Several pot-plant nurseries have asked us for the same thing. Their aluminium benches stand side by side on roller tracks, and to get one out of the middle they have to shift the whole row. They want a battery-driven overhead gantry that picks up one bench, plants and all, and carries it sideways over its neighbours while one person walks along and steers. Plan on 20 a year. We can saw, weld, turn, mill and cut sheet, and we have regular suppliers for castings, mouldings, extrusions, gears, plating, painting and electrics.

A bench is 1694 x 4180 x 150 mm. Its rim is 34 mm high and overhangs by 26 mm, with its top 447 mm above the floor. Benches stand 120 mm apart. The gantry carries 300 kg, bench included, travels at 0.5 m/s, lifts at 60 mm/s or better and passes 250 mm over the neighbours' rims. It runs on two 60.3 mm pipe rails, 3140 mm apart, which we supply too. They hang from trusses 1750 mm apart, with fixing points 3160 mm above the floor. The first set must give 2 m of travel. Gantry and rails together stay under 800 kg, for the roof's sake.

It needs controls at both ends, sticking out no more than 50 mm past the bench, because that's the aisle. One charge has to last an eight-hour day with 150 bench moves. Chargers and spares are set up for 24 V and 1,210 W of motors in all. It's wet in there, so motors, cabinet and controls are IP55. If the power fails or someone hits a stop, nothing may drop or roll away. Hitting the end of the rails at full speed, laden, must do no damage. And it has to get from one bay's rails to the next without a forklift or crane.

**Design reasoning**

**1. What the benches and the roof fix**

- The next place in the row is 1694 + 120 = 1814 mm away, so 2 m of travel covers one move.
- Whatever reaches down beside a bench has 120 mm of gap to work in.
- The load is 300 kg, or 2.94 kN. The moving lower frame and its masts add 1.9 kN, so I size the lift for 4.9 kN.
- I budget 600 kg for gantry and rails. Adding up the pieces gives nearer 690 kg, of which about 620 kg travels. I size the wheels for 620 + 300 = 920 kg, or 2.26 kN each on average.

**2. A frame that hangs a metre below its wheels**

The lower frame must sink 450 mm to a bench, and the masts that guide it must stand up through the upper frame. With the upper frame at wheel height, their heads would reach over 3.9 m, and the trusses are at 3.16 m. So four posts carry the wheels above a 3200 x 1550 mm frame whose underside is at 1900 mm. The masts then end at 3000 mm.

**3. Racks, because the lift must also push**

Ropes are lighter, but an emergency stop from 0.5 m/s on 1 m of rope swings the bench by 0.5/√9.81 = 0.16 m. Ropes can't push either, and pushing is what gets the gantry off its rails.

- Two 60 x 60 x 4 mm masts, 920 mm apart, run between vee rollers and carry module 4 racks.
- To change bays, the lift creeps on past the gripping height under a key switch. Pads on the legs meet the rim at 458 mm, and at 490 mm the wheels are 32 mm up. Their flanges reach only 13 mm below the rail's crown.
- All four wheels overhang the same way, so the gantry slides off both rails in one move, riding on the bench along its track. It then draws the lift in, which brings the post tops from about 3020 to about 2530 mm, under the rails.

**4. One lift motor for both masts**

Two motors would need encoders to stay level; one cross shaft does it mechanically.

- The 750 W motor with its 80:1 worm gearbox gives 4.8 N m x 80 x 0.6 / 0.036 m = 6.4 kN, rated at 6.3 kN, against 4.9 kN.
- At 1500 rpm the 36 mm pinion radius gives 70 mm/s.
- Each pinion hangs 82 mm outside its bearing: 2.6 kN x 82 mm on a 30 mm shaft is 80 MPa. Fatigue at its 1 mm shoulder fillets, with torque and an uneven split, is still to be worked out.
- The gearbox floats on the shaft, held by a torque arm on a load cell. The full lifting force puts 4.9 kN x 36/267 = 0.66 kN on the cell, which tells the controller when the bench has landed.

**5. Legs that slide**

A hinged leg is simpler, but the bench sits about 40 mm inside its hinge, so 735 N a leg would swing it open with 29 N m. Each leg therefore hangs from a ball carriage and slides 47 to 48 mm across the bench. The carriage takes the weight, and the grip drive only moves the legs.

- Open, a leg reaches 99 mm past the bench's edge, within the 120 mm gap. Closed, its toe lies 23 mm under the rim.
- A 90 W motor through 240:1 turns two double cranks of 46 mm radius, with a rod to each leg.
- At its 50 N m trip, one leg meeting the bench first could take 50/0.046 = 1.09 kN. On a 0.79 m lever that is 0.86 kN m, against about 0.57 kN m for the carriage. So the travel brake is freed while the grip closes, and the gantry rolls to the bench's middle instead.

**6. Guide on one rail only**

Flanges working on both rails would jam on gauge errors. The far wheels have a shallow hollow and guide; the near treads are plain. A plain 64 mm wheel across a round pipe touches at a point, at about 1.8 GPa. A 16 x 4 mm strip along the near pipe's crown turns that into a line: √(2260/16 x 115400/(π x 32)) = 0.40 GPa. S355 starts to yield at 1.67 x 355 MPa = 0.59 GPa.

**7. Travel and the ends of the rails**

- One 370 W motor drives a wheel on each rail through a cross shaft and chains, so the gantry can't be driven askew. It gives 2.36 N m x 10 x 0.82 / 0.032 m = 600 N. A ramp of 0.3 m/s² takes 276 N plus rolling resistance.
- Switches slow the travel, then stop it 25 mm before the buffers.
- If they fail, two hydraulic buffers share 115 J of motion and 66 J from a motor still driving over the 60 mm stroke. Each is rated at 250 J. A 20 mm rubber block squeezed by half would stop the plants at 12.5 m/s²; these average about 2 m/s².

**8. Batteries, controls and cables**

- A bench move takes four lift strokes of about 12 s at the motor's rated 40 A, plus travel: 0.6 Ah. 150 moves and eight hours of controls at 3 A come to about 114 Ah. One pair of 90 Ah batteries fails; two pairs give 180 Ah.
- The frame isn't centred over the bench, so the arms that carry the control boxes differ: 338 mm reach at the near end, 140 mm at the far.
- Cables run in steel conduits and clips, an energy chain feeds the lower frame, and a hose protects each control box's cable.

**Making, at 20 a year**

- Beams, posts, masts and legs: stock box tube, sawn, drilled in jigs, welded and powder coated. No tooling pays at this volume. Sleeves are welded in wherever a through bolt would crush the wall.
- Feet, gussets, levers and brackets: laser-cut plate, bent where needed. Bending, hangers included, needs a supplier you haven't named.
- Axles, wheels and lift shaft: turned C45. The pinions are hobbed.
- Hangers: 30 mm bar bent hot, so that galvanising doesn't embrittle it. Their threads level the rails by 20 mm and slotted truss plates set the gauge by 10 mm each way.
- Bought: gearmotors, bearing units, vee and ball guides, chains, buffers, batteries, cabinet and controls.

**Assembly and service**

1. Weld and coat the frames, then bolt the portals and braces to the upper frame.
2. Fit wheels, travel shaft, chains and guards.
3. Feed the masts into their rollers, then fit the lift drive with both pinions timed.
4. Fit control arms, cabinet and cables.
5. Build the lower frame with its grip, and clamp it to the masts.
6. Fit the batteries, hang the rails and set each pair of buffers to meet together.

Chains tighten by a sliding roller behind screwed-on guards. The driven axles run in sealed bearings.

**Check against the brief**

- 300 kg: met by the lift drive, 6.3 kN rated for 4.9 kN. The weaker rail bends with about 2260 x 1750/4/7160 = 138 MPa, against a yield of 355 MPa. Frames, legs and hangers must be calculated before release.
- 0.5 m/s and 60 mm/s: met, 0.5 m/s and 70 mm/s. The lift creeps at 15 mm/s near its ends.
- 250 mm over the neighbours: met, 290 mm.
- 120 mm gap: met, with 21 mm left. The operator aims by eye.
- 2 m of travel: met, 2.35 m between the stop switches.
- 800 kg: met by estimate, about 690 kg; to be weighed.
- 50 mm past the bench: met. The far joystick stands out 12 mm, the near one stays inside.
- 150 moves on a charge: met on paper; to be tested.
- 24 V, 1,210 W: met, 750 + 370 + 90 W.
- IP55: met by the ratings of motors, cabinet, joysticks and switches; to be confirmed for the lamp, the isolator and the charge gauges, which have no stated rating. The fixing screws through the backs of cabinet and control boxes need sealing washers, which aren't in the model yet. The batteries stand open.
- Holding without power: not shown yet. Lift and travel have spring brakes, but their torque must be specified: the lift's needs 4.9 kN x 36 mm/80 = 2.2 N m. The grip relies on its worm; to be tested.
- End impact: met on energy. The trusses must take about 0.7 kN along the rail at each hanger; to be checked in each house.
- Change of bay: the wheels clear. Each pad puts 1.5 kN on the bench's rim, and the track carries the gantry's 620 kg too; the nurseries must say what both can bear. To be tested.

Other weak spots: the far wheels press on bare pipe at an estimated 0.86 GPa, so the rail will bed in at first. How far, under the heaviest wheel, needs a sum; if too far, the hollow must fit the pipe more closely. On wet rails the driven wheels slip at about 670 N, below the motor's 1100 N peak but above the 370 N that the ramp asks.

design.py (build123d, millimetres) builds the pieces and their assembly, and ends with product, the parts list, where each made piece names the folder of its shop programs. Its other words: bodies: what moves as one, the first standing still; joins: how the copies of a body hold; joints: a tree, each at 0 in the pose drawn; stops: copies that meet at the end of a range; loops: pins that close a linkage; couples: gears, screws, belts and cables; followers: pushed along until they touch; cables: drawn only; order: each copy with the way it comes from, and how far; show: about six seconds of the product at work; stands: false if it is held, hung or bolted down; mounted: what a wall, door or bench holds; carries: the load of its use; yearly: how many are made in a year; spec: the ratings, loads, sizes and flows of such a product; drives: what moves each axis; tools: tool points with their payload. Part 1 of 6:

FILE: design.py
"""Greenhouse bench transport gantry: it runs on two pipe rails (X), lifts on two racks (Z) and grips a bench with four sliding legs."""

import math
from types import SimpleNamespace as Sizes

from build123d import *


PX, NX, PY, NY, PZ, NZ = (1, 0, 0), (-1, 0, 0), (0, 1, 0), (0, -1, 0), (0, 0, 1), (0, 0, -1)

# Stock tubes: depth, width, wall
BEAM = (120, 60, 2.5)
POST = (120, 60, 2.5)
LIGHT_BEAM = (120, 40, 2)
LEG_BEAM = (120, 80, 2.5)
BEARER = (80, 50, 3)
TIE = (30, 30, 2)
BRACE = (40, 20, 2)
MAST = (60, 60, 4)
LEG = (40, 80, 2.5)
ARM = (40, 40, 4)
CAP_T = 3
DRAIN = 6  # vents a closed tube that has no other hole
CLEAR = {3: 3.4, 4: 4.5, 5: 5.5, 6: 6.6, 8: 9, 10: 11, 12: 13.5}
CRUSH = {6: (12, 2.5), 8: (14, 2.5), 10: (16, 2.5), 12: (20, 3)}  # sleeves welded in where a bolt would crush a tube: diameter, wall
CRUSH_HOLE = {bolt: d + 0.2 for bolt, (d, _) in CRUSH.items()}
RIVET_NUT, RIVET_HEAD = {3: (5, 9), 4: (6, 10), 5: (7, 12), 6: (9, 14)}, 0.6  # for screws in a tube's wall: hole, length
KEYS, KEY_HUB = {25: (8, 7, 4), 30: (8, 7, 4), 35: (10, 8, 5)}, 3.3  # DIN 6885, by shaft: width, height, depth of the seat
CIRCLIPS, CIRCLIP_PLAY = {55: (58, 2, 48)}, 0.1  # DIN 472, by bore: groove, thickness, free edge
SLIP = 0.03  # taken off a shaft that slides into its hubs

# Upper frame
FRAME_W, FRAME_L, FRAME_Z = 1550, 3200, 1900
BEAM_Z, DECK_Z = FRAME_Z + BEAM[0] / 2, FRAME_Z + BEAM[0]
SIDE_X, END_Y = (FRAME_W - BEAM[1]) / 2, (FRAME_L - BEAM[1]) / 2
INNER_X, INNER_Y = FRAME_W / 2 - BEAM[1], FRAME_L / 2 - BEAM[1]
MID_Y = -90  # the wheels all overhang one way, so the load hangs this far off the frame's middle
GUIDE_BEAM_Y, DRIVE_BEAM_X, BEARER_Y = 590, 230, 378
BEARER_L = 2 * DRIVE_BEAM_X + LIGHT_BEAM[1]
UPRIGHT_H = 197
SEAT_T = 10
BUFFER_D, BUFFER_H, BUFFER_ROD_D, BUFFER_ROD_L, BUFFER_FLANGE_T, BUFFER_SCREWS = 40, 20, 22, 136, 6, 58
RATING_PLATE, RATING_Y = (195, 100, 1), -1285

# Portals
POST_X, POST_TOP = 665, 2990
FOOT_L, FOOT_T, COUNTER_T, FOOT_BOLTS = 210, 10, 6, (180, 34)
POST_Z = DECK_Z + FOOT_T
POST_L = POST_TOP - CAP_T - POST_Z
GUSSET_T = 6
TIE_Z, TIE_Y = 2685, -9
BRACE_TOP_Z, BRACE_FOOT_Z, BRACE_ANGLE = 2725, 2075, 45
BRACE_RUN = (BRACE_TOP_Z - BRACE_FOOT_Z) / math.tan(math.radians(BRACE_ANGLE))
BRACE_L = (BRACE_TOP_Z - BRACE_FOOT_Z) / math.sin(math.radians(BRACE_ANGLE))
BRACE_ENDS = (25, 45)

# Travel drive; lengths along an axle count from the middle of its post
CHAIN_PITCH, CHAIN_SPAN, SPROCKET_TEETH = 12.7, 65, 16  # ISO 606 08B-1
SPROCKET_R = CHAIN_PITCH / 2 / math.sin(math.pi / SPROCKET_TEETH)
SPROCKET_AT, SPROCKET_L, SPROCKET_T, SPROCKET_WASHER = 86, 28, 7.2, (25, 44, 4)
TRAVEL = Sizes(centres=50, foot=60, width=70, hub=92, bore=25, worm=11, barrel=28, face=80, flange=105, bolts=(80, 70), bolt=8, offset=0, motor=124, body=190, cowl=100, entry=PY, ratio=10)
TRAVEL_Z = DECK_Z + SEAT_T + TRAVEL.foot
WHEEL_Z = TRAVEL_Z + CHAIN_SPAN * CHAIN_PITCH
WHEEL_AT, WHEEL_L, FLANGE_D, FLANGE_T, TREAD_D, ROLL_D, GROOVE_R = -145, 105, 90, 12, 70, 64, 32
AXLE_D, HUB_RECESS, DRIVE_HUB_L, COLLAR_D, AXLE_FILLET = 25, 3, 75, 35, 1
B6005, B6006 = (25, 47, 12, 32), (30, 55, 13, 38.2)  # bore, outside, width, inner ring
HOUSING_D, HOUSING_ENDS, BEARINGS_AT, SLEEVE_D = 65, (-38, 77), (-35, 57), 45
HOUSING_PAD, HOUSING_FLANGE, HOUSING_SCREWS = (80, 100, 12), (100, 10), (58, 58)
END_WASHER, END_TAP = (31, 3), 20
PAD_T, UNIT_BOLTS, UNIT_FLANGE = 15, 99, 13  # UCFL205
INSERT_ENDS, INSERT_MID = (2, 37), 16  # a bearing unit's turning ring, from the unit's back
COUPLING_Y, COUPLING_D, COUPLING_L = 40, 45, 70
GUARD_AT, GUARD_W, GUARD_DEPTH, GUARD_T, GUARD_R, GUARD_Z = 125, 116, 95, 2, 4, (2021, 2988)
GUARD_SCREW_Z = (2230, 2975)  # the upper pillar stands over the chain, out of the tensioner's way
FLOOR_W, FLOOR_H, FLOOR_T, FLOOR_R, FLOOR_SCREWS = 98, 53, 3, 3, [(-35, 30), (35, 30)]
CHAIN_PLATE = 11.8
JOCKEY_D, JOCKEY_L, JOCKEY_AT, JOCKEY_PIN = 16, 17, 51, 10
TENSION_X, TENSION_Z = -(SPROCKET_R + (CHAIN_PLATE + JOCKEY_D) / 2), WHEEL_Z - 80
TENSION_T, TENSION_SCREWS, TENSION_TRAVEL = 8, [(47, -17), (47, 17)], 43  # its full travel takes up 13 of chain; then one pitch comes out
SHAFT_PORT = 42
SWITCH_X, SWITCH_SCREWS = (140, 400), 20

RAIL_D, RAIL_WALL, RAIL_L, TRAVEL_RANGE = 60.3, 3.6, 4100, 1200
RAIL_Z = WHEEL_Z - (ROLL_D + RAIL_D) / 2
RAIL_STRIP = (3900, 16, 4)  # flat bar on the crown of the near pipe, which hangs lower by its thickness
NEAR_RAIL_WALL = 2.9  # the light series, stiffened by its strip
HANGER_X, HANGER_D, HANGER_R, HANGER_JOG, HANGER_TOE, HANGER_SIDE, HANGER_TOP = (-1750, 0, 1750), 30, 45, 85, 70, 110, 110
HANGER_ANGLE, HANGER_DROP = 45, 40  # HANGER_DROP: from the rail's axis to the toe's
HANGER_SLANT = (HANGER_JOG - 2 * HANGER_R * (1 - math.cos(math.radians(HANGER_ANGLE)))) / math.sin(math.radians(HANGER_ANGLE))
HANGER_H = HANGER_R + HANGER_SIDE + 2 * HANGER_R * math.sin(math.radians(HANGER_ANGLE)) + HANGER_SLANT * math.cos(math.radians(HANGER_ANGLE)) + HANGER_TOP
HANGER_THREAD, HANGER_NUT = 80, (46, 15)  # two nuts level the rail, 20 up or down
TRUSS_PLATE, TRUSS_BOLTS, TRUSS_SLOT = (70, 140, 10), 106, 20  # the slot sets the gauge, 10 each way
# A hydraulic buffer at each end of each rail meets the side of a post; two stop the laden gantry from full speed
END_BUFFER = Sizes(d=36, pitch=1.5, body=162, front=15, rod=10, stroke=60, cap=(35, 26), nut=(46, 10))
END_BUFFER_Y = -MID_Y  # from the rail's axis to the middle of the posts
RAIL_STOP_T, RAIL_STOP_ENDS = 8, (40, 28)  # half widths at the pipe and at the buffer
RAIL_STOP_X = TRAVEL_RANGE + POST_X + POST[0] / 2 + END_BUFFER.cap[1] + END_BUFFER.stroke + END_BUFFER.front
# A cam's long step slows the travel 560 before the buffer, where the ramp from full speed takes 417; its short step stops it 25 before
CAM_SLOW, CAM_STOP, CAM_NOSE, CAM_RAMP = (570, 45), (36, 55), 25, 30  # length and depth of each step
CAM_T, CAM_Y = 3, 10  # each cam runs in a plane of its own, clear of the other switch
CAM_DROP = math.sqrt((RAIL_D / 2) ** 2 - (CAM_Y - CAM_T / 2) ** 2)

# Lift; Y counts from MID_Y
LIFT = Sizes(centres=90, foot=103, width=100, hub=140, bore=35, worm=17, barrel=44, face=130, flange=160, bolts=(140, 100), bolt=12, offset=0, motor=146, body=216, cowl=160, entry=NY, ratio=80)
STROKE, MAST_Y, MAST_TOP = 500, 460, 3000
MODULE, PINION_TEETH, PRESSURE_ANGLE, BACKLASH = 4, 18, 20, 0.15
RACK_W, RACK_TEETH, RACK_BELOW = 40, 66, 23  # RACK_BELOW: teeth under the pinion's axis
RACK_PITCH, PINION_R = math.pi * MODULE, MODULE * PINION_TEETH / 2
PILLOW_H, PILLOW_BOLTS, PILLOW_FOOT = 43, 121, 17  # UCP206
LIFT_X, LIFT_Z = -(MAST[0] / 2 + RACK_W - MODULE + PINION_R), DECK_Z + BEARER[0] + PILLOW_H
RACK_Z = LIFT_Z - RACK_BELOW * RACK_PITCH
RACK_SCREW_Z = [1945 + 180 * k for k in range(5)]
PINION_HUB_D, PINION_HUB_L, RACK_TAP = 54, 20, 18
LIFT_SHAFT_L, LIFT_END_D = 2 * MAST_Y + RACK_W + 4, 30
LIFT_COLLAR, LIFT_FILLET = (56, 16), 1  # DIN 705 A: outside, width; the radius at each shoulder
PILLOW_Y = BEARER_Y + INSERT_MID
LINK_X, LOAD_CELL, BOBBIN = 165, (20, 62, 80), (75, 50)  # the torque arm's link: a load cell under a rubber bobbin
TORQUE_ARM_Z = LIFT_Z - LIFT.foot - SEAT_T
VEE_W, VEE_T, VEE_FOOT, VEE_Z = 62, 12, 12, 1790
NUT_BAR = (20, 10)
VEE_SCREW_Z = [1810 + 90 * k for k in range(14)]
ROLLER_D, ROLLER_W, ROLLER_X, ROLLER_Z, STUD_D, STUD_THROW = 52, 20, 53, (1857, 2257), 12, 1
ROLLER_Y = MAST_Y + MAST[1] / 2 + VEE_FOOT + VEE_T / 2
GUIDE_PLATE, GUIDE_SCREW_X, GUIDE_SCREW_Z = (160, 446, 20), 32, (1960, 2180)
GUIDE_Z = sum(ROLLER_Z) / 2
GUIDE_FACE_Y = GUIDE_BEAM_Y - BEAM[1] / 2
KNOB_D, KNOB_L, KNOB_SINK = 30, 44, 9
MAST_FOOT, MAST_BOLTS, STRAP_T = (210, 120, 12), (170, 88), 12
MAST_PIN_D, MAST_PIN_X, MAST_PIN_SLOT = 12, 48, 6
STOP_X, STOP_IN, STOP_T = 54, 30, 12
# Depths of the lift: at 442 the bench lands, at 458 the pads stand on its rim, at 471 the wheels' flanges are clear of the rails
GRIP_DEPTH, OVERTRAVEL = 450, 8  # the lift sinks on after the bench has landed, so that toes and pads both clear its rim
LANDING = GRIP_DEPTH - OVERTRAVEL
FLAG_X = 17
FLAGS = {  # a sensor's place (x, z), and the depths between which it sees its flag; without a signal the move is barred
    "Run flag": (-FLAG_X, 1885, 2, STROKE - 10),
    "Grip flag": (0, 1915, GRIP_DEPTH - 1, GRIP_DEPTH + OVERTRAVEL - 1),
    "Speed flag": (FLAG_X, 1885, 30, 380),
}
FLAG_W, FLAG_T, FLAG_GAP, SENSOR_PLATE_T, SENSOR_PLATE_Z = 10, 10, 2, 4, (1863, 2070)  # the mast stays three ranges from the sensors, IEC 60947-5-2

# Lower frame and grip
LOW_Z = 1612
LOW_MID, LOW_TOP = LOW_Z + LEG_BEAM[0] / 2, LOW_Z + LEG_BEAM[0]
MAST_Z = LOW_TOP + MAST_FOOT[2]
LOW_W, LEG_Y, LONG_BEAM_X = 1840, 960, 450
TOP_PLATE, RAIL_SEAT = (250, 80, 6), (166, 40, 6)
BALL_RAIL_X, BALL_RAIL, BALL_RAIL_PITCH, BALL_RAIL_SINK = 836, (160, 23, 22), 60, 9  # HGR25
BLOCK, BLOCK_BODY, BLOCK_H, BLOCK_SCREWS = (104.6, 48, 34.5), 78.6, 40, (50, 35)  # HGH25HA
BLOCK_X = BALL_RAIL_X - (BALL_RAIL[0] - BLOCK[0]) / 2  # closed, it stands against the inner end plate
END_PLATE, END_PLATE_SCREW = (44, 32, 4), 8
LEG_TOP = LOW_Z - RAIL_SEAT[2] - BLOCK_H
LEG_X, LEG_Z, HEAD_X, HEAD_T, TOE_X, TOE_T = 875, 855, 762, 10, 824, 10
LEG_L = LEG_TOP - HEAD_T - LEG_Z
CHEEK_T, CHEEK_H, LEVER_T, EYE_X = 4, 216, 12, 794
WEAR_PLATE, RIM_PAD, RIM_PAD_Z, RIM_PAD_SCREWS, RIM_PAD_SINK = (80, 300, 6), (100, 30, 30), 920, (68, 14), 5.5
WEAR_X = LEG_X - LEG[0] / 2 - WEAR_PLATE[2]
GRIP = Sizes(centres=50, foot=48, width=70, hub=92, bore=25, worm=11, barrel=24, face=82, flange=110, bolts=(70, 60), bolt=8, offset=45, motor=110, body=91, cowl=60, entry=PX, ratio=240)
GRIP_STAGE = 3  # the helical stage ahead of the worm
GRIP_X, GRIP_Y, GRIP_Z, GRIP_SEAT_T, GRIP_PORT = -245, -412, 1668, 8, 36
CRANK_R, CRANK_T, CRANK_HUB, CRANK_EYE, CRANK_LEAD, GRIP_TURN = 46, 12, 46, 28, 0.5, 90
CRANK_Y = LEG_Y + LEG[1] / 2 + CHEEK_T
EYE_W, EYE_WASHER, EYE_BALL = 16, 2.5, 22.2  # rod end SA12, ISO 12240-4
ROD_Y = CRANK_Y + CRANK_T + EYE_WASHER + EYE_W / 2
ROD_D, ROD_WALL, ROD_TAP, SHORT_ROD, LONG_ROD = 18, 4, 30, 483, 972
BRACKET_T, BRACKET_R, BRACKET_OUT, BRACKET_BACK = 3, 3, 97, 15
BRACKET_X, BRACKET_DROP, BRACKET_SCREWS = (-64, -28, 72), (88, 33), 80
SENSOR_D, SENSOR_L, SENSOR_SLOT = 12, 80, 8  # M12 x 1, set in a slot between two nuts
CLOSED_LEAD = 7  # the closed sensor stands past the crank pin, so that it sees the pin's head only in the last 2 of the stroke
HUB_X, HUB_SCREWS = -400, 56
ECHAIN_X, ECHAIN, ECHAIN_LINK, ECHAIN_LINKS, ECHAIN_SCREWS = -380, (56, 36), 44, 13, 24

# Batteries and conduits
BATTERY, BATTERY_X, LEDGE = (330, 164, 218), (-540, 415), (6, 18)
TRAY_Z, TRAY_T, TRAY_R, TRAY_W, TRAY_L, TRAY_H = 1935, 2, 2, 336, 222, 60
BATTERY_Y = INNER_Y - 1 - LEDGE[0] - BATTERY[1] / 2
TRAY_BAR_Y = INNER_Y - 202
CLAMP, CLAMP_HEEL, CLAMP_RELIEF, KEEPER, LEDGE_PLAY = (80, 46, 28), -8, 2, (80, 20, 6), 1.5
PLUG_Y, PLUG_Z, PLUG_SCREWS = 1485, 1972, 19
CLIP_FOOT, CLIP_STUD = 8, 5
BIG, SMALL, CONDUIT_WALL = 32, 20, 1.5
SIDE_CONDUIT_X, SIDE_CLIP_Y, LONG_CONDUIT, SHORT_CONDUIT = -763, (-1347, -540, 276, 639, 1347), (-1465, 400), (520, 1465)
END_CONDUIT, END_CLIP_X = (46, 476), (145, 370)
LOW_CONDUIT_L, LOW_CONDUIT_Y, LOW_CLIPS, UNDER_CONDUIT_Y, UNDER_CLIPS = 540, (-660, 0), 400, 130, 320
CABLE_CLIP_X, CABLE_CLIP_Y, CABLE_CLIP_Z, POST_CLIP_Y = (-150, 220, 590), (0, 300, 750, 1250), (2260, 2560), -15
ARM_CONDUIT, ARM_CLIP_Y = (70, 260), (90, 230)

# Drop arms and control boxes; Y counts outward from the end beam
ARM_REACH, ARM_WEB, ARM_WEB_H = (338, 140), (150, 110), 250  # near, far
ARM_FLANGE, ARM_BOLTS, ARM_Z, ARM_FOOT_Z = (110, 110, 8), (74, 70), 1940, 1638
ARM_LEVER_Z, WEB_T = (1655, 1722), 3
SLIDE_W, SLIDE_Z, SLIDE_DROP = 30, (1310, 1900), 40
SLIDE_RISE, SLIDE_STOP_Z = ARM_Z + ARM[0] / 2 - CAP_T - SLIDE_Z[1], ARM_LEVER_Z[1] + 7.5 + SLIDE_DROP  # a screw in the slot lands on the upper lever
BOX, BOX_Z, BOX_WALL, LID_T, BOX_SCREWS, LID_SCREWS = (160, 75, 180), 1397, 3, 12, 120, (140, 160)
STOP_BUTTON_Z, JOYSTICK_Z, GAUGE_AT, BOX_SELECTOR_Z, BOX_MID = 44, -42, (-50, 62), (30, -30), 38
PANEL_HOLE, GLAND_HOLE, SHARED_GLAND_HOLE = 22.5, 25.5, 32.5  # IEC 60947-5-1; M25; M32

# Cabinet: its own origin is the middle of its back
CABINET, CABINET_WALL, DOOR_T = (500, 227, 700), 1.5, 22
CABINET_AT = (-450, MID_Y + GUIDE_BEAM_Y + BEAM[1] / 2, 2098)
HINGE_X, HINGE_Y, HINGE_Z = CABINET[0] / 2 + 5, 3, (-250, 250)
CABINET_BOLTS = (340, 70)
GLAND_X, GLAND_Z = [-180 + 55 * k for k in range(7)], -303
MOTOR_GLANDS = (3, 5)
SHARED_GLANDS = {  # which of the row they are, and the holes (aside, up, diameter) in their seals
    "Battery gland": ((0, 1), [(-5.5, 0, 8), (5.5, 0, 8)]),
    "Station gland": ((2,), [(-5.5, 0, 9), (5.5, 0, 9)]),
    "Grip gland": ((4,), [(-5.5, 0, 6), (5.5, 0, 8)]),
    "Sensor gland": ((6,), [(x, z, 5) for z in (-3.5, 3.5) for x in (-7, 0, 7)]),
}
GLAND_PLATE, WALL_PLUGS = (400, 130), (450, 600)
BUTTON_Y, BUTTON_Z, KNOB_Y, KNOB_Z = (175, 133, 93, 53), -230, (186, 114, 55), -290
PANEL, PANEL_Y, PANEL_Z, PANEL_SCREWS = (450, 560, 6), 16, 45, (410, 520)
# What the cabinet holds: middle (x, z) on the mounting panel, and the span of its screws
CONTROLLERS, CONTROLLER_SCREWS = ((-100, 215), (100, 215)), (150, 80)
CONTACTORS, GRIP_CONTROLLER_AT, DEVICE_SCREWS = ((70, -65), (-30, -65)), (-150, -65), 80
FUSES = {"Main fuse": (170, -65), "Lift fuse": (-165, 135), "Grip fuse": (-55, 135), "Travel fuse": (55, 135), "Control fuse": (165, 135)}
DIN_RAILS, DIN_L, DIN_SCREWS = ((-100, 50), (112, -160), (-112, -160)), 220, 200
LOGIC_AT, SAFETY_AT = (-118, DIN_RAILS[0][1]), (-12, DIN_RAILS[0][1])
SAFETY_PINS = dict(zip("A1 A2 S33 S34 S11 S12 S21 S22 13 23 33 41 14 24 34 42".split(), [(x, y) for y in (-42, -30, 30, 42) for x in (-7.5, -2.5, 2.5, 7.5)]))
BOARD_AT, BOARD, BOARD_SCREWS, BOARD_LIFT = (115, 45), (140, 90, 1.6), (130, 80), 10
RELAY_X, SUPPLY_X, BOARD_EDGE, WAY = (-24, 24, 48), -56, 38, 5.08  # relays and terminals on the board

# The bench that it carries, and the roller track that it takes it from; the track stands lower, so that the bench hangs free
TRACK_X, TRACK_ROLLER, TRACK_PITCH, TRACK_ROLLERS = 800, 80, 400, 11
BENCH_W, BENCH_L, BENCH_Y, BENCH_H, RIM = 1694, 4180, -125, 150, (26, 34)
TRACK_Z = LEG_Z + RIM[1] - BENCH_H - LANDING - TRACK_ROLLER / 2

BASE = (Align.CENTER, Align.CENTER, Align.MIN)
CUT = Mode.SUBTRACT
BOTH = (-1, 1)  # left and right, or near and far
CORNERS = [(sx, sy) for sy in BOTH for sx in BOTH]


# ---------------------------------------------------------------- features
def at(x, y, z, up=PZ, right=None):
    """A place, with the piece's z along up and its x along right."""
    return Location(Plane((x, y, z), x_dir=right or (PY if up[0] else PX), z_dir=up))


def grid(a, b):
    """The corners of a centred rectangle."""
    return [(sx * a / 2, sy * b / 2) for sx, sy in CORNERS]


def boss(d, length, along, *spots, mode=Mode.ADD):
    with Locations(*[at(*spot, along) for spot in spots]):
        Cylinder(d / 2, length, align=BASE, mode=mode)


def holes(d, depth, along, *spots):
    boss(d, depth, along, *spots, mode=CUT)


def rivet_holes(d, wall, along, *spots):
    """Countersunk holes for flush rivet nuts."""
    with Locations(*[at(*spot, tuple(-v for v in along)) for spot in spots]):
        CounterSinkHole(RIVET_NUT[d][0] / 2, RIVET_NUT[d][0] / 2 + RIVET_HEAD, wall, 90)


def block(x0, x1, y0, y1, z0, z1, mode=Mode.ADD):
    with Locations(((x0 + x1) / 2, (y0 + y1) / 2, (z0 + z1) / 2)):
        Box(abs(x1 - x0), abs(y1 - y0), abs(z1 - z0), mode=mode)


def tube(stock, axis, start, end):
    """A length of box tube. Its depth stands upright, or along x in an upright tube."""
    depth, width, wall = stock
    w, h = (width, depth) if axis == "X" else (depth, width)
    with BuildSketch({"X": Plane.YZ, "Y": Plane.ZX, "Z": Plane.XY}[axis].offset(start)) as section:
        RectangleRounded(w, h, 2 * wall)
        RectangleRounded(w - 2 * wall, h - 2 * wall, wall, mode=CUT)
    extrude(section.sketch, amount=end - start)


def prism(points, thickness, plane=Plane.XY, radius=0, mode=Mode.ADD):
    """An outline with rounded corners, extruded from its plane."""
    with BuildSketch(plane) as outline:
        Polygon(*points, align=None)
        if radius:
            fillet(outline.vertices(), radius)
    extrude(outline.sketch, amount=thickness, dir=plane.z_dir, mode=mode)


def slab(w, h, thickness, radius=3, plane=Plane.XY, mode=Mode.ADD):
    with BuildSketch(plane) as outline:
        RectangleRounded(w, h, radius)
    extrude(outline.sketch, amount=thickness, mode=mode)


def turned(profile, mode=Mode.ADD):
    """A closed profile of (diameter, z), revolved about z."""
    with BuildSketch(Plane.XZ) as half:
        Polygon(*[(d / 2, z) for d, z in profile], align=None)
    revolve(half.sketch, Axis.Z, mode=mode)


def steps(start, *lands, edge=1, inside=False):
    """The (diameter, z) outline of a stepped shaft or bore from lands (diameter, end), with a lead-in chamfer at each end."""
    out, lead = [], 2 * edge if inside else -2 * edge
    for d, end in lands:
        out += [(d, start), (d, end)]
        start = end
    (d0, z0), (d1, z1) = out[0], out[-1]
    return [(d0 + lead, z0), (d0, z0 + edge), *out[1:-1], (d1, z1 - edge), (d1 + lead, z1)]


def solid(outline):
    """Closes a shaft's outline along its axis."""
    return [(0, outline[0][1]), *outline, (0, outline[-1][1])]


def hexagon(flats, start, end, mode=Mode.ADD):
    with BuildSketch(Plane.XY.offset(start)) as outline:
        RegularPolygon(flats / 2, 6, major_radius=False)
    extrude(outline.sketch, amount=end - start, mode=mode)


def keyseats(d, seats):
    """Closed seats (middle, length) on the +x side of a shaft along z."""
    width, height, depth = KEYS[d]
    with BuildSketch(Plane((d / 2 - depth, 0, 0), x_dir=PZ, z_dir=PX)) as outline:
        for middle, length in seats:
            with Locations((middle, 0)):
                SlotOverall(length + 0.2, width)
    extrude(outline.sketch, amount=height, mode=CUT)


def keyway(d, start, end):
    half = KEYS[d][0] / 2 + 0.01
    block(0, d / 2 + KEY_HUB, -half, half, start, end, CUT)


def groove_span(d, face):
    """From where to where a groove runs whose circlip lies on the side (z, direction) of a face."""
    z, side = face
    return sorted((z, z + side * (CIRCLIPS[d][1] + CIRCLIP_PLAY)))


def circlip_grooves(d, faces):
    root, _, edge = CIRCLIPS[d]
    for face in faces:
        z0, z1 = groove_span(d, face)
        turned([(root, z0), (edge, z0), (edge, z1), (root, z1)], CUT)


def slots(length, width, depth, angle, *spots, plane=Plane.XY):
    with BuildSketch(plane) as outline:
        with Locations(*spots):
            SlotCenterToCenter(length, width, rotation=angle)
    extrude(outline.sketch, amount=depth, mode=CUT)


def tapped(d, depth, along, *spots):
    """Blind threads, with the core drilled three pitches deeper."""
    pitch = {6: 1, 8: 1.25, 10: 1.5}[d]
    holes(d, depth, along, *spots)
    holes(round(d - pitch + 0.01, 1), depth + 3 * pitch, along, *spots)


def channel(width, height, t, r, plane, length):
    """A U of sheet, its back on the plane's x axis."""
    with BuildSketch(plane) as section:
        RectangleRounded(width, 2 * height, r + t, align=(Align.CENTER, Align.MIN))
        with Locations((0, t)):
            RectangleRounded(width - 2 * t, 2 * height, r, align=(Align.CENTER, Align.MIN), mode=CUT)
        Rectangle(width, height, align=(Align.CENTER, Align.MIN), mode=Mode.INTERSECT)
    extrude(section.sketch, amount=length)


# ---------------------------------------------------------------- upper frame
def make_end_beam():
    with BuildPart() as p:
        tube(BEAM, "X", CAP_T - FRAME_W / 2, FRAME_W / 2 - CAP_T)
        holes(CRUSH_HOLE[8], BEAM[0], NZ, *[(s * POST_X + x, y, BEAM[0] / 2) for s in BOTH for x, y in grid(*FOOT_BOLTS)])
        holes(CRUSH_HOLE[10], BEAM[1], NY, *[(x, BEAM[1] / 2, z) for x, z in grid(*ARM_BOLTS)])
        rivet_holes(CLIP_STUD, BEAM[2], NZ, *[(s * x, 0, BEAM[0] / 2) for s in BOTH for x in END_CLIP_X])
    return p.part


def side_beam():
    with BuildPart() as p:
        tube(BEAM, "Y", -INNER_Y, INNER_Y)
        rivet_holes(6, BEAM[2], PZ, *[(0, MID_Y + sy * LEG_Y + s * BUFFER_SCREWS / 2, -BEAM[0] / 2) for s, sy in CORNERS])
    return p.part


def make_right_side_beam():
    with BuildPart() as p:
        add(side_beam())
        rivet_holes(CLIP_STUD, BEAM[2], PX, *[(-BEAM[1] / 2, y, 0) for y in CABLE_CLIP_Y])
    return p.part


def make_left_side_beam():
    with BuildPart() as p:
        add(side_beam())
        rivet_holes(CLIP_STUD, BEAM[2], NZ, *[(SIDE_CONDUIT_X + SIDE_X, y, BEAM[0] / 2) for y in SIDE_CLIP_Y])
        rivet_holes(3, BEAM[2], PX, *[(-BEAM[1] / 2, sy * PLUG_Y, PLUG_Z - BEAM_Z + s * PLUG_SCREWS / 2) for s, sy in CORNERS])
    return p.part


def make_beam_cap():
    with BuildPart() as p:
        slab(BEAM[0], BEAM[1], CAP_T, 5)
    return p.part


def make_guide_beam():
    with BuildPart() as p:
        tube(BEAM, "X", -INNER_X, INNER_X)
        holes(CRUSH_HOLE[10], BEAM[1], NY, *[(s * GUIDE_SCREW_X, BEAM[1] / 2, GUIDE_SCREW_Z[0] - BEAM_Z) for s in BOTH])
    return p.part


def make_cabinet_beam():
    with BuildPart() as p:
        add(make_guide_beam())
        rivet_holes(CLIP_STUD, BEAM[2], PZ, *[(x, 0, -BEAM[0] / 2) for x in CABLE_CLIP_X])
        holes(CRUSH_HOLE[8], BEAM[1], NY, *[(CABINET_AT[0] + x, BEAM[1] / 2, z) for x, z in grid(*CABINET_BOLTS)])
        rivet_holes(5, BEAM[2], PY, *[(ECHAIN_X + s * ECHAIN_SCREWS / 2, -BEAM[1] / 2, 30) for s in BOTH])
    return p.part


def make_drive_beam():
    with BuildPart() as p:
        tube(LIGHT_BEAM, "Y", -GUIDE_FACE_Y, GUIDE_FACE_Y)
        rivet_holes(CLIP_STUD, LIGHT_BEAM[2], PZ, *[(0, UNDER_CONDUIT_Y - MID_Y + s * UNDER_CLIPS / 2, -LIGHT_BEAM[0] / 2) for s in BOTH])
    return p.part


def make_bearer():  # carries a pillow block
    with BuildPart() as p:
        tube(BEARER, "X", -BEARER_L / 2, BEARER_L / 2)
        holes(CRUSH_HOLE[12], BEARER[0], NZ, *[(LIFT_X + s * PILLOW_BOLTS / 2, 0, BEARER[0] / 2) for s in BOTH])
    return p.part


def make_upright():
    with BuildPart() as p:
        tube(POST, "Z", 0, UPRIGHT_H)
        holes(CRUSH_HOLE[10], POST[1], NY, *[(s * GUIDE_SCREW_X, POST[1] / 2, GUIDE_SCREW_Z[1] - DECK_Z) for s in BOTH])
    return p.part


def make_torque_arm():  # the lift gearbox floats on its shaft; should the link fail, an end of this arm lands on a drive beam
    tip, left, right = DRIVE_BEAM_X + 10, LIFT_X - 88, LIFT_X + 88
    half = [(-tip, 30), (left, 65), (right, 65), (tip, 30)]
    with BuildPart() as p:
        prism([(x, -y) for x, y in half] + half[::-1], SEAT_T, radius=6)
        holes(CLEAR[12], SEAT_T, PZ, (LINK_X, 0, 0), *[(LIFT_X + x, y, 0) for x, y in grid(*LIFT.bolts)])
    return p.part


def make_cell_bracket():
    reach = DRIVE_BEAM_X - LINK_X + 12
    with BuildPart() as p:
        prism([(-22, -22), (reach, -38), (reach, 38), (-22, 22)], SEAT_T, radius=6)
        holes(CLEAR[12], SEAT_T, PZ, (0, 0, 0))
    return p.part


def make_travel_seat():
    with BuildPart() as p:
        prism([(-60, -55), (98, -75), (98, 75), (-60, 55)], SEAT_T, radius=6)
        holes(CLEAR[8], SEAT_T, PZ, *[(x, y, 0) for x, y in grid(*TRAVEL.bolts)])
    return p.part


def make_brace_lug():
    rise = BRACE_FOOT_Z - DECK_Z
    with BuildPart() as p:
        prism([(-30, -rise), (30, -rise), (17, 18), (-17, 18)], GUSSET_T, radius=3)
        holes(CLEAR[10], GUSSET_T, PZ, (0, 0, 0))
    return p.part


def make_stop_plate():  # carries the buffer that ends the down stroke
    reach = MAST_Y - STOP_IN - BEARER_Y + 14
    with BuildPart() as p:
        prism([(-20, -reach), (40, -reach), (20, 20), (-20, 20)], STOP_T, radius=4)
        holes(8, STOP_T, PZ, (0, 0, 0))
    return p.part


def make_sensor_plate():
    low, high = SENSOR_PLATE_Z
    with BuildPart() as p:
        prism([(-32, 0), (32, 0), (32, high - low), (-32, high - low)], SENSOR_PLATE_T, radius=4)
        slots(SENSOR_SLOT, SENSOR_D + 0.5, SENSOR_PLATE_T, 90, *[(x, z - low) for x, z, *_ in FLAGS.values()])
    return p.part


def make_tray_bar():
    with BuildPart() as p:
        tube(TIE, "X", -INNER_X, INNER_X)
        holes(CRUSH_HOLE[8], TIE[0], NZ, *[(x, 0, TIE[0] / 2) for x in BATTERY_X])
    return p.part


def make_battery_tray():
    with BuildPart() as p:
        channel(TRAY_W, TRAY_H, TRAY_T, TRAY_R, Plane.XZ, -TRAY_L)
        holes(CLEAR[8], TRAY_T, PZ, (0, INNER_Y - TRAY_BAR_Y, 0))
        holes(100, TRAY_T, PZ, *[(s * 75, INNER_Y - BATTERY_Y, 0) for s in BOTH])  # drains
    return p.part


CLAMP_FACE = BATTERY_Y - BATTERY[1] / 2 - LEDGE[0] - TRAY_BAR_Y - LEDGE_PLAY


def make_battery_clamp():  # stands on its heel, so that the screw presses its lip on the battery's foot ledge
    lip = CLAMP_FACE + LEDGE_PLAY + LEDGE[0] - 1
    with BuildPart() as p:
        block(-CLAMP[0] / 2, CLAMP[0] / 2, lip - CLAMP[1], lip, 0, CLAMP[2])
        block(-CLAMP[0] / 2, CLAMP[0] / 2, CLAMP_FACE, lip, 0, LEDGE[1], CUT)
        block(-CLAMP[0] / 2, CLAMP[0] / 2, CLAMP_HEEL, lip, 0, CLAMP_RELIEF, CUT)
        holes(CLEAR[8], CLAMP[2], PZ, (0, 0, 0))
    return p.part


def make_battery_keeper():  # the opposite ledge slides under it
    with BuildPart() as p:
        slab(*KEEPER)
    return p.part


def make_buffer_flange():
    with BuildPart() as p:
        slab(46, 80, BUFFER_FLANGE_T, 5)
        holes(CLEAR[6], BUFFER_FLANGE_T, PZ, *[(0, s * BUFFER_SCREWS / 2, 0) for s in BOTH])
    return p.part


BUFFER_ROD = steps(0, (BUFFER_ROD_D, BUFFER_ROD_L))


def make_buffer_rod():
    with BuildPart() as p:
        turned(solid(BUFFER_ROD))
        tapped(8, END_TAP, PZ, (0, 0, 0))
    return p.part


def make_rating_plate():
    with BuildPart() as p:
        slab(*RATING_PLATE)
    return p.part


def pipe(d, wall, length):
    with BuildPart() as p:
        boss(d, length, PZ, (0, 0, 0))
        holes(d - 2 * wall, length, PZ, (0, 0, 0))
    return p.part


def make_small_sleeve():
    return pipe(*CRUSH[8], BEAM[1])


def make_foot_sleeve():
    return pipe(*CRUSH[8], BEAM[0])


def make_tray_sleeve():
    return pipe(*CRUSH[8], TIE[0])


def make_rail_sleeve():
    return pipe(*CRUSH[6], LEG_BEAM[0])


def make_beam_sleeve():
    return pipe(*CRUSH[10], BEAM[1])


def make_post_sleeve():
    return pipe(*CRUSH[10], POST[0])


def make_brace_sleeve():
    return pipe(*CRUSH[10], BRACE[1])


def make_bearer_sleeve():
    return pipe(*CRUSH[12], BEARER[0])


def make_long_conduit():
    return pipe(BIG, CONDUIT_WALL, LONG_CONDUIT[1] - LONG_CONDUIT[0])


def make_short_conduit():
    return pipe(BIG, CONDUIT_WALL, SHORT_CONDUIT[1] - SHORT_CONDUIT[0])


def make_end_conduit():
    return pipe(BIG, CONDUIT_WALL, END_CONDUIT[1] - END_CONDUIT[0])


def make_battery_conduit():
    return pipe(SMALL, CONDUIT_WALL, END_CONDUIT[1] - END_CONDUIT[0])


def make_motor_conduit():
    return pipe(SMALL, CONDUIT_WALL, LOW_CONDUIT_L)


def make_arm_conduit():
    return pipe(SMALL, CONDUIT_WALL, ARM_CONDUIT[1] - ARM_CONDUIT[0])


# ---------------------------------------------------------------- portals and travel drive
def make_idle_post():
    with BuildPart() as p:
        tube(POST, "Z", 0, POST_L)
        holes(SLEEVE_D, POST[1], NY, (0, POST[1] / 2, WHEEL_Z - POST_Z))
        holes(CRUSH_HOLE[10], POST[0], NX, (POST[0] / 2, 0, BRACE_TOP_Z - POST_Z))
    return p.part


def make_drive_post():
    with BuildPart() as p:
        tube(POST, "Z", 0, POST_L)
        holes(HOUSING_D, POST[1], NY, (0, POST[1] / 2, WHEEL_Z - POST_Z))
        holes(SHAFT_PORT, POST[1], NY, (0, POST[1] / 2, TRAVEL_Z - POST_Z))
        holes(CRUSH_HOLE[10], POST[0], NX, (POST[0] / 2, 0, BRACE_TOP_Z - POST_Z))
        rivet_holes(6, POST[2], NY, *[(0, POST[1] / 2, z - POST_Z) for z in GUARD_SCREW_Z], *[(TENSION_X + x, POST[1] / 2, TENSION_Z + z - POST_Z) for x, z in TENSION_SCREWS])
        rivet_holes(CLIP_STUD, POST[2], PX, *[(-POST[0] / 2, POST_CLIP_Y, z - POST_Z) for z in CABLE_CLIP_Z])
    return p.part


def post_plate(thickness):
    with BuildPart() as p:
        slab(FOOT_L, POST[1], thickness)
        holes(CLEAR[8], thickness, PZ, *[(x, y, 0) for x, y in grid(*FOOT_BOLTS)])
    return p.part


def make_post_foot():
    return post_plate(FOOT_T)


def make_counter_plate():
    return post_plate(COUNTER_T)


def make_post_gusset():
    with BuildPart() as p:
        prism([(6, 0), (44, 0), (44, 10), (6, 110), (0, 110), (0, 6)], GUSSET_T)
    return p.part


def make_tie():
    with BuildPart() as p:
        tube(TIE, "X", POST[0] / 2 - POST_X, POST_X - POST[0] / 2)
        holes(DRAIN, TIE[2], PZ, (0, 0, -TIE[0] / 2))
    return p.part


def make_switch_tie():
    with BuildPart() as p:
        add(make_tie())
        rivet_holes(4, TIE[2], PY, *[(x + s * SWITCH_SCREWS / 2, -TIE[1] / 2, 0) for x in SWITCH_X for s in BOTH])
    return p.part


def make_brace():
    with BuildPart() as p:
        tube(BRACE, "X", -BRACE_ENDS[0], BRACE_L + BRACE_ENDS[1])
        holes(CRUSH_HOLE[10], BRACE[1], NY, (0, BRACE[1] / 2, 0), (BRACE_L, BRACE[1] / 2, 0))
    return p.part


GROOVE_AT = MID_Y - WHEEL_AT
WHEEL, GUIDE_WHEEL = [[(FLANGE_D - 2, 0), (FLANGE_D, 1), (FLANGE_D, FLANGE_T - 3), (d, FLANGE_T), (d, WHEEL_L - 1), (d - 2, WHEEL_L)] for d in (ROLL_D, TREAD_D)]
IDLE_BORE = steps(0, (B6005[1] - 0.02, HUB_RECESS + B6005[2]), (42, WHEEL_L - HUB_RECESS - B6005[2]), (B6005[1] - 0.02, WHEEL_L), inside=True)  # seats 47 N7
DRIVE_BORE = steps(0, (B6005[1], HUB_RECESS), (AXLE_D, HUB_RECESS + DRIVE_HUB_L), (COLLAR_D + 3, WHEEL_L), inside=True)


def make_idle_wheel():  # its plain tread runs on the near rail's strip, which may lie 10 either way
    with BuildPart() as p:
        turned(WHEEL + IDLE_BORE[::-1])
    return p.part


def make_drive_wheel():
    with BuildPart() as p:
        turned(WHEEL + DRIVE_BORE[::-1])
        keyway(AXLE_D, 0, WHEEL_L)
    return p.part


def guide_wheel(bore):
    """Only the far rail guides the gantry: its two wheels have a shallow hollow."""
    with BuildPart() as p:
        turned(GUIDE_WHEEL + bore[::-1])
        with Locations((0, 0, GROOVE_AT)):
            Torus(ROLL_D / 2 + GROOVE_R, GROOVE_R, mode=CUT)
    return p.part


def make_idle_guide_wheel():
    return guide_wheel(IDLE_BORE)


def make_drive_guide_wheel():
    with BuildPart() as p:
        add(guide_wheel(DRIVE_BORE))
        keyway(AXLE_D, 0, WHEEL_L)
    return p.part


AXLE_TIP = WHEEL_AT + HUB_RECESS + 0.5  # short of the hub's face, so that the end washer clamps
IDLE_AXLE = steps(AXLE_TIP, (AXLE_D - 0.01, WHEEL_AT + WHEEL_L - HUB_RECESS), (31, -POST[1] / 2), (AXLE_D - SLIP, 22), (16.5, 28), (20, 62))  # seats 25 g6
DRIVE_AXLE = steps(AXLE_TIP, (AXLE_D - SLIP, WHEEL_AT + HUB_RECESS + DRIVE_HUB_L), (COLLAR_D, BEARINGS_AT[0]), (B6006[0] + 0.01, BEARINGS_AT[0] + B6006[2]), (B6006[0] - 0.1, BEARINGS_AT[1]),
                   (B6006[0] + 0.01, BEARINGS_AT[1] + B6006[2]), (B6006[0] - 0.1, SPROCKET_AT - 1), (AXLE_D - SLIP, SPROCKET_AT + SPROCKET_L - 0.5))  # seats 30 k5, relieved between
LONG_KEY, SHORT_KEY, LIFT_KEY, CRANK_KEY = 50, 20, 100, 14
DRIVE_AXLE_KEYS = [(WHEEL_AT + 42, LONG_KEY), (SPROCKET_AT + SPROCKET_L / 2, SHORT_KEY)]
FLANGE_AT, HOUSING_CLIP = POST[1] / 2 + HOUSING_PAD[2], (BEARINGS_AT[1] + B6006[2] + 0.2, 1)  # the outer rings slide, with 0.2 of end play
HOUSING = steps(HOUSING_ENDS[0], (HOUSING_D - 0.3, FLANGE_AT), (HOUSING_FLANGE[0], FLANGE_AT + HOUSING_FLANGE[1]), (HOUSING_D, HOUSING_ENDS[1]))
HOUSING_BORE = steps(HOUSING_ENDS[0], (49, BEARINGS_AT[0]), (B6006[1] + 0.01, HOUSING_ENDS[1]), inside=True)  # one seat for both bearings, 55 H7
SLEEVE, SLEEVE_BORE = steps(0, (SLEEVE_D - 0.3, POST[1])), steps(0, (AXLE_D, POST[1]), inside=True)
SPACER_L = SPROCKET_AT - BEARINGS_AT[1] - B6006[2]
SPACER, SPACER_BORE = steps(0, (37, SPACER_L), edge=0.3), steps(0, (30.2, SPACER_L), edge=0.3, inside=True)
BEARING_GAP, DRIVE_GAP = WHEEL_L - 2 * (HUB_RECESS + B6005[2]), BEARINGS_AT[1] - BEARINGS_AT[0] - B6006[2]
BEARING_SPACER, BEARING_SPACER_BORE = steps(0, (31, BEARING_GAP), edge=0.5), steps(0, (25.2, BEARING_GAP), edge=0.5, inside=True)
DRIVE_SPACER, DRIVE_SPACER_BORE = steps(0, (37, DRIVE_GAP), edge=0.5), steps(0, (30.2, DRIVE_GAP), edge=0.5, inside=True)
TENSION_PIN = steps(0.5, (JOCKEY_PIN, TENSION_T), (14, JOCKEY_AT), (JOCKEY_PIN, JOCKEY_AT + JOCKEY_L + 0.6), edge=0.5)


def make_idle_axle():  # its tail is M20
    with BuildPart() as p:
        turned(solid(IDLE_AXLE))
        tapped(8, END_TAP, PZ, (0, 0, AXLE_TIP))
    return p.part


def make_drive_axle():  # laden, it bends with 46 MPa at the first bearing's shoulder
    with BuildPart() as p:
        turned(solid(DRIVE_AXLE))
        fillet(p.edges().filter_by(GeomType.CIRCLE).filter_by_position(Axis.Z, BEARINGS_AT[0] - 0.1, BEARINGS_AT[0] + 0.1).sort_by(SortBy.RADIUS)[0], AXLE_FILLET)
        tapped(8, END_TAP, PZ, (0, 0, AXLE_TIP))
        tapped(8, END_TAP, NZ, (0, 0, DRIVE_AXLE[-1][1]))
        keyseats(AXLE_D, DRIVE_AXLE_KEYS)
    return p.part


def make_axle_housing():  # a cartridge that passes through the post and is screwed to its back
    with BuildPart() as p:
        turned(HOUSING + HOUSING_BORE[::-1])
        circlip_grooves(B6006[1], [HOUSING_CLIP])
        holes(CLEAR[8], HOUSING_FLANGE[1], PZ, *[(x, y, FLANGE_AT) for x, y in grid(*HOUSING_SCREWS)])
    return p.part


def make_housing_pad():
    with BuildPart() as p:
        slab(*HOUSING_PAD, 6)
        holes(HOUSING_D, HOUSING_PAD[2], PZ, (0, 0, 0))
        holes(8, HOUSING_PAD[2], PZ, *[(x, y, 0) for x, y in grid(*HOUSING_SCREWS)])
    return p.part


def make_axle_sleeve():
    with BuildPart() as p:
        turned(SLEEVE + SLEEVE_BORE[::-1])
    return p.part


def make_axle_spacer():
    with BuildPart() as p:
        turned(SPACER + SPACER_BORE[::-1])
    return p.part


def make_bearing_spacer():  # between the inner rings, so that the end screw's pull passes the balls by
    with BuildPart() as p:
        turned(BEARING_SPACER + BEARING_SPACER_BORE[::-1])
    return p.part


def make_drive_spacer():  # the same on a drive axle
    with BuildPart() as p:
        turned(DRIVE_SPACER + DRIVE_SPACER_BORE[::-1])
    return p.part


def make_end_washer():
    with BuildPart() as p:
        boss(*END_WASHER, PZ, (0, 0, 0))
        holes(8.5, END_WASHER[1], PZ, (0, 0, 0))
    return p.part

def make_bearing_pad():  # takes a UCFL205 unit
    with BuildPart() as p:
        prism([(-65, -16), (0, -36), (65, -16), (65, 16), (0, 36), (-65, 16)], PAD_T, radius=8)
        holes(GRIP_PORT, PAD_T, PZ, (0, 0, 0))
        holes(12, PAD_T, PZ, *[(s * UNIT_BOLTS / 2, 0, 0) for s in BOTH])
    return p.part


def shaft(d, ends, seats):
    with BuildPart() as p:
        turned(solid(steps(ends[0], (d - SLIP, ends[1]))))  # bright bar, h9
        keyseats(d, seats)
    return p.part


NEAR_SHAFT = (-END_Y + POST[1] / 2, COUPLING_Y - 1)
FAR_SHAFT = (COUPLING_Y + 1, END_Y + SPROCKET_AT + SPROCKET_L + 2)
NEAR_SHAFT_KEYS = [(-END_Y + SPROCKET_AT + SPROCKET_L / 2, SHORT_KEY), (MID_Y, LONG_KEY), (COUPLING_Y - COUPLING_L / 4, SHORT_KEY)]
FAR_SHAFT_KEYS = [(COUPLING_Y + COUPLING_L / 4, SHORT_KEY), (END_Y + SPROCKET_AT + SPROCKET_L / 2, SHORT_KEY)]
COUPLING, COUPLING_BORE = steps(0, (COUPLING_D, COUPLING_L)), steps(0, (TRAVEL.bore, COUPLING_L), inside=True)


def make_near_travel_shaft():
    return shaft(TRAVEL.bore, NEAR_SHAFT, NEAR_SHAFT_KEYS)


def make_far_travel_shaft():
    return shaft(TRAVEL.bore, FAR_SHAFT, FAR_SHAFT_KEYS)


def make_coupling():  # smooth, with its set screws flush
    with BuildPart() as p:
        turned(COUPLING + COUPLING_BORE[::-1])
        keyway(TRAVEL.bore, 0, COUPLING_L)
        holes(6, COUPLING_D / 2, PX, *[(-COUPLING_D / 2, 0, COUPLING_L * k / 4) for k in (1, 3)])
    return p.part


def make_tension_plate():  # slides across the post and is clamped by two screws
    with BuildPart() as p:
        prism([(-9, -28), (58, -28), (58, 28), (-9, 28)], TENSION_T, radius=4)
        holes(JOCKEY_PIN + 0.3, TENSION_T, PZ, (0, 0, 0))
        slots(TENSION_TRAVEL, CLEAR[6], TENSION_T, 0, *[(x - TENSION_TRAVEL / 2, y) for x, y in TENSION_SCREWS])
    return p.part


def make_tension_pin():
    with BuildPart() as p:
        turned(solid(TENSION_PIN))
        tapped(6, 12, NZ, (0, 0, TENSION_PIN[-1][1]))
    return p.part


def make_jockey_roller():
    return pipe(JOCKEY_D, (JOCKEY_D - JOCKEY_PIN - 0.2) / 2, JOCKEY_L)


GUARD_SLOT = 32


def make_far_chain_guard():
    with BuildPart() as p:
        channel(GUARD_W, GUARD_DEPTH, GUARD_T, GUARD_R, Plane.XZ, GUARD_Z[0] - GUARD_Z[1])
        holes(CLEAR[6], GUARD_T, PZ, *[(0, z - GUARD_Z[0], 0) for z in GUARD_SCREW_Z])
        holes(CLEAR[4], GUARD_T, PZ, *[(x, y, 0) for x, y in FLOOR_SCREWS])
    return p.part


def make_chain_guard():  # slotted for the travel shaft
    with BuildPart() as p:
        add(make_far_chain_guard())
        slots(2 * (TRAVEL_Z - GUARD_Z[0]), GUARD_SLOT, GUARD_T, 90, (0, 0))
    return p.part


def make_guard_floor():  # shuts a guard from below, and covers its slot
    depth = GUARD_DEPTH - GUARD_T
    with BuildPart() as p:
        with BuildSketch(Plane.YZ) as section:
            Polygon((0, 0), (FLOOR_H, 0), (FLOOR_H, FLOOR_T), (FLOOR_T, FLOOR_T), (FLOOR_T, depth), (0, depth), align=None)
            fillet(section.vertices().sort_by_distance((0, 0))[0], FLOOR_R + FLOOR_T)
            fillet(section.vertices().sort_by_distance((FLOOR_T, FLOOR_T))[0], FLOOR_R)
        extrude(amount=FLOOR_W / 2, both=True)
        holes(4, FLOOR_T, PZ, *[(x, y, 0) for x, y in FLOOR_SCREWS])
    return p.part


# ---------------------------------------------------------------- rails
def rail_pipe(wall):
    with BuildPart() as p:
        boss(RAIL_D, RAIL_L, PX, (-RAIL_L / 2, 0, 0))  # 2 inch pipe, EN 10255
        holes(RAIL_D - 2 * wall, RAIL_L, PX, (-RAIL_L / 2, 0, 0))
    return p.part


def make_rail():
    return rail_pipe(RAIL_WALL)


def make_near_rail():
    return rail_pipe(NEAR_RAIL_WALL)


def make_rail_strip():  # bears the plain treads along a line; welded all along both edges
    with BuildPart() as p:
        Box(*RAIL_STRIP, align=BASE)
    return p.part


def make_hanger():
    """A hook that passes under the rail, clears the wheels, and comes back over the rail's middle, where it is threaded M30."""
    with BuildPart() as p:
        here, heading = Vector(0, HANGER_R - HANGER_JOG, 0), Vector(NY)
        start = here - heading * HANGER_TOE
        with BuildLine():
            Line(start, here)
            for turn, feed in ((-90, HANGER_SIDE), (-HANGER_ANGLE, HANGER_SLANT), (HANGER_ANGLE, HANGER_TOP)):
                end = here + heading.rotate(Axis.X, turn / 2) * 2 * HANGER_R * math.sin(math.radians(abs(turn) / 2))
                TangentArc(here, end, tangent=heading)
                heading = heading.rotate(Axis.X, turn)
                here = end + heading * feed
                Line(end, here)
        with BuildSketch(Plane(start, z_dir=NY)):
            Circle(HANGER_D / 2)
        sweep()
        holes(RAIL_D, HANGER_D, PX, (-HANGER_D / 2, 0, HANGER_DROP))  # a saddle for the rail
    return p.part


def make_truss_plate():  # two M12 bolts hold it across the chords of a roof truss
    with BuildPart() as p:
        slab(*TRUSS_PLATE, 10)
        slots(TRUSS_SLOT, HANGER_D + 1, TRUSS_PLATE[2], 90, (0, 0))
        holes(CLEAR[12], TRUSS_PLATE[2], PZ, *[(0, s * TRUSS_BOLTS / 2, 0) for s in BOTH])
    return p.part


def make_rail_stop():  # holds an end buffer in the path of the posts
    root, ear = RAIL_STOP_ENDS
    with BuildPart() as p:
        prism([(-root, -root), (root, -root), (END_BUFFER_Y + ear, -ear), (END_BUFFER_Y + ear, ear), (root, root), (-root, root)], RAIL_STOP_T, radius=15)
        holes(RAIL_D + 0.4, RAIL_STOP_T, PZ, (0, 0, 0))
        holes(END_BUFFER.d + 1, RAIL_STOP_T, PZ, (END_BUFFER_Y, 0, 0))
    return p.part


def make_rail_cam():  # swings a travel switch past its first contact, then past its second, and holds it there through the buffer's stroke
    (slow, shallow), (stop, deep), lean = CAM_SLOW, CAM_STOP, 1 / math.tan(math.radians(CAM_RAMP))
    nose = slow + (shallow - CAM_NOSE) * lean
    with BuildPart() as p:
        prism([(-END_BUFFER.stroke, 0), (-END_BUFFER.stroke, -deep), (stop, -deep), (stop + (deep - shallow) * lean, -shallow), (slow, -shallow), (nose, -CAM_NOSE), (nose, 0)], CAM_T)
    return p.part


# ---------------------------------------------------------------- lift
def make_mast():
    with BuildPart() as p:
        tube(MAST, "Z", 0, MAST_TOP - CAP_T - MAST_Z)
        holes(CLEAR[8], MAST[2], PY, *[(0, -MAST[1] / 2, z - MAST_Z) for z in VEE_SCREW_Z])
        holes(CRUSH_HOLE[8], MAST[0], NX, *[(MAST[0] / 2, 0, z - MAST_Z) for z in RACK_SCREW_Z])
    return p.part


def make_nut_bar():  # lies inside the mast and takes the vee rail's bolts
    with BuildPart() as p:
        block(-NUT_BAR[0] / 2, NUT_BAR[0] / 2, 0, NUT_BAR[1], 5, MAST_TOP - VEE_Z - 5)
        holes(8, NUT_BAR[1], PY, *[(0, 0, z - VEE_Z) for z in VEE_SCREW_Z])
    return p.part


def make_mast_cap():
    with BuildPart() as p:
        slab(MAST[0], MAST[1], CAP_T, 2 * MAST[2])
    return p.part


def make_mast_foot():
    with BuildPart() as p:
        slab(*MAST_FOOT, 6)
        holes(CLEAR[10], MAST_FOOT[2], PZ, *[(x, y, 0) for x, y in grid(*MAST_BOLTS)])
        slots(MAST_PIN_SLOT, MAST_PIN_D + 0.5, MAST_FOOT[2], 90, *[(s * MAST_PIN_X, 0) for s in BOTH])
    return p.part


MAST_PIN = steps(0, (MAST_PIN_D, BEAM[0] + MAST_FOOT[2]))


def make_mast_pin():  # locates a mast along its beam; across it, the mast follows its rollers
    with BuildPart() as p:
        turned(solid(MAST_PIN))
    return p.part


def make_mast_gusset():
    with BuildPart() as p:
        prism([(6, 0), (73, 0), (73, 10), (18, 108), (0, 108), (0, 6)], GUSSET_T)
    return p.part


def make_mast_strap():
    with BuildPart() as p:
        slab(50, MAST_FOOT[1], STRAP_T, 6)
        holes(CLEAR[10], STRAP_T, PZ, *[(0, s * MAST_BOLTS[1] / 2, 0) for s in BOTH])
    return p.part


def make_stop_ear():  # wraps a corner of the mast, and lands on a buffer at the end of the down stroke
    face, out, inward = MAST[0] / 2, STOP_X + 12, -STOP_IN - 18
    with BuildPart() as p:
        prism([(face, 12), (face, -face), (0, -face), (0, inward), (out, inward), (out, -14), (face + 12, 12)], STOP_T, radius=3)
    return p.part


def flag(name):
    start, end = FLAGS[name][2:]
    with BuildPart() as p:
        Box(FLAG_W, FLAG_T, end - start, align=BASE)
    return p.part


def make_run_flag():  # the lift stops at its two ends, short of the buffers
    return flag("Run flag")


def make_grip_flag():  # marks the gripping height
    return flag("Grip flag")


def make_speed_flag():  # beyond its ends the lift creeps
    return flag("Speed flag")
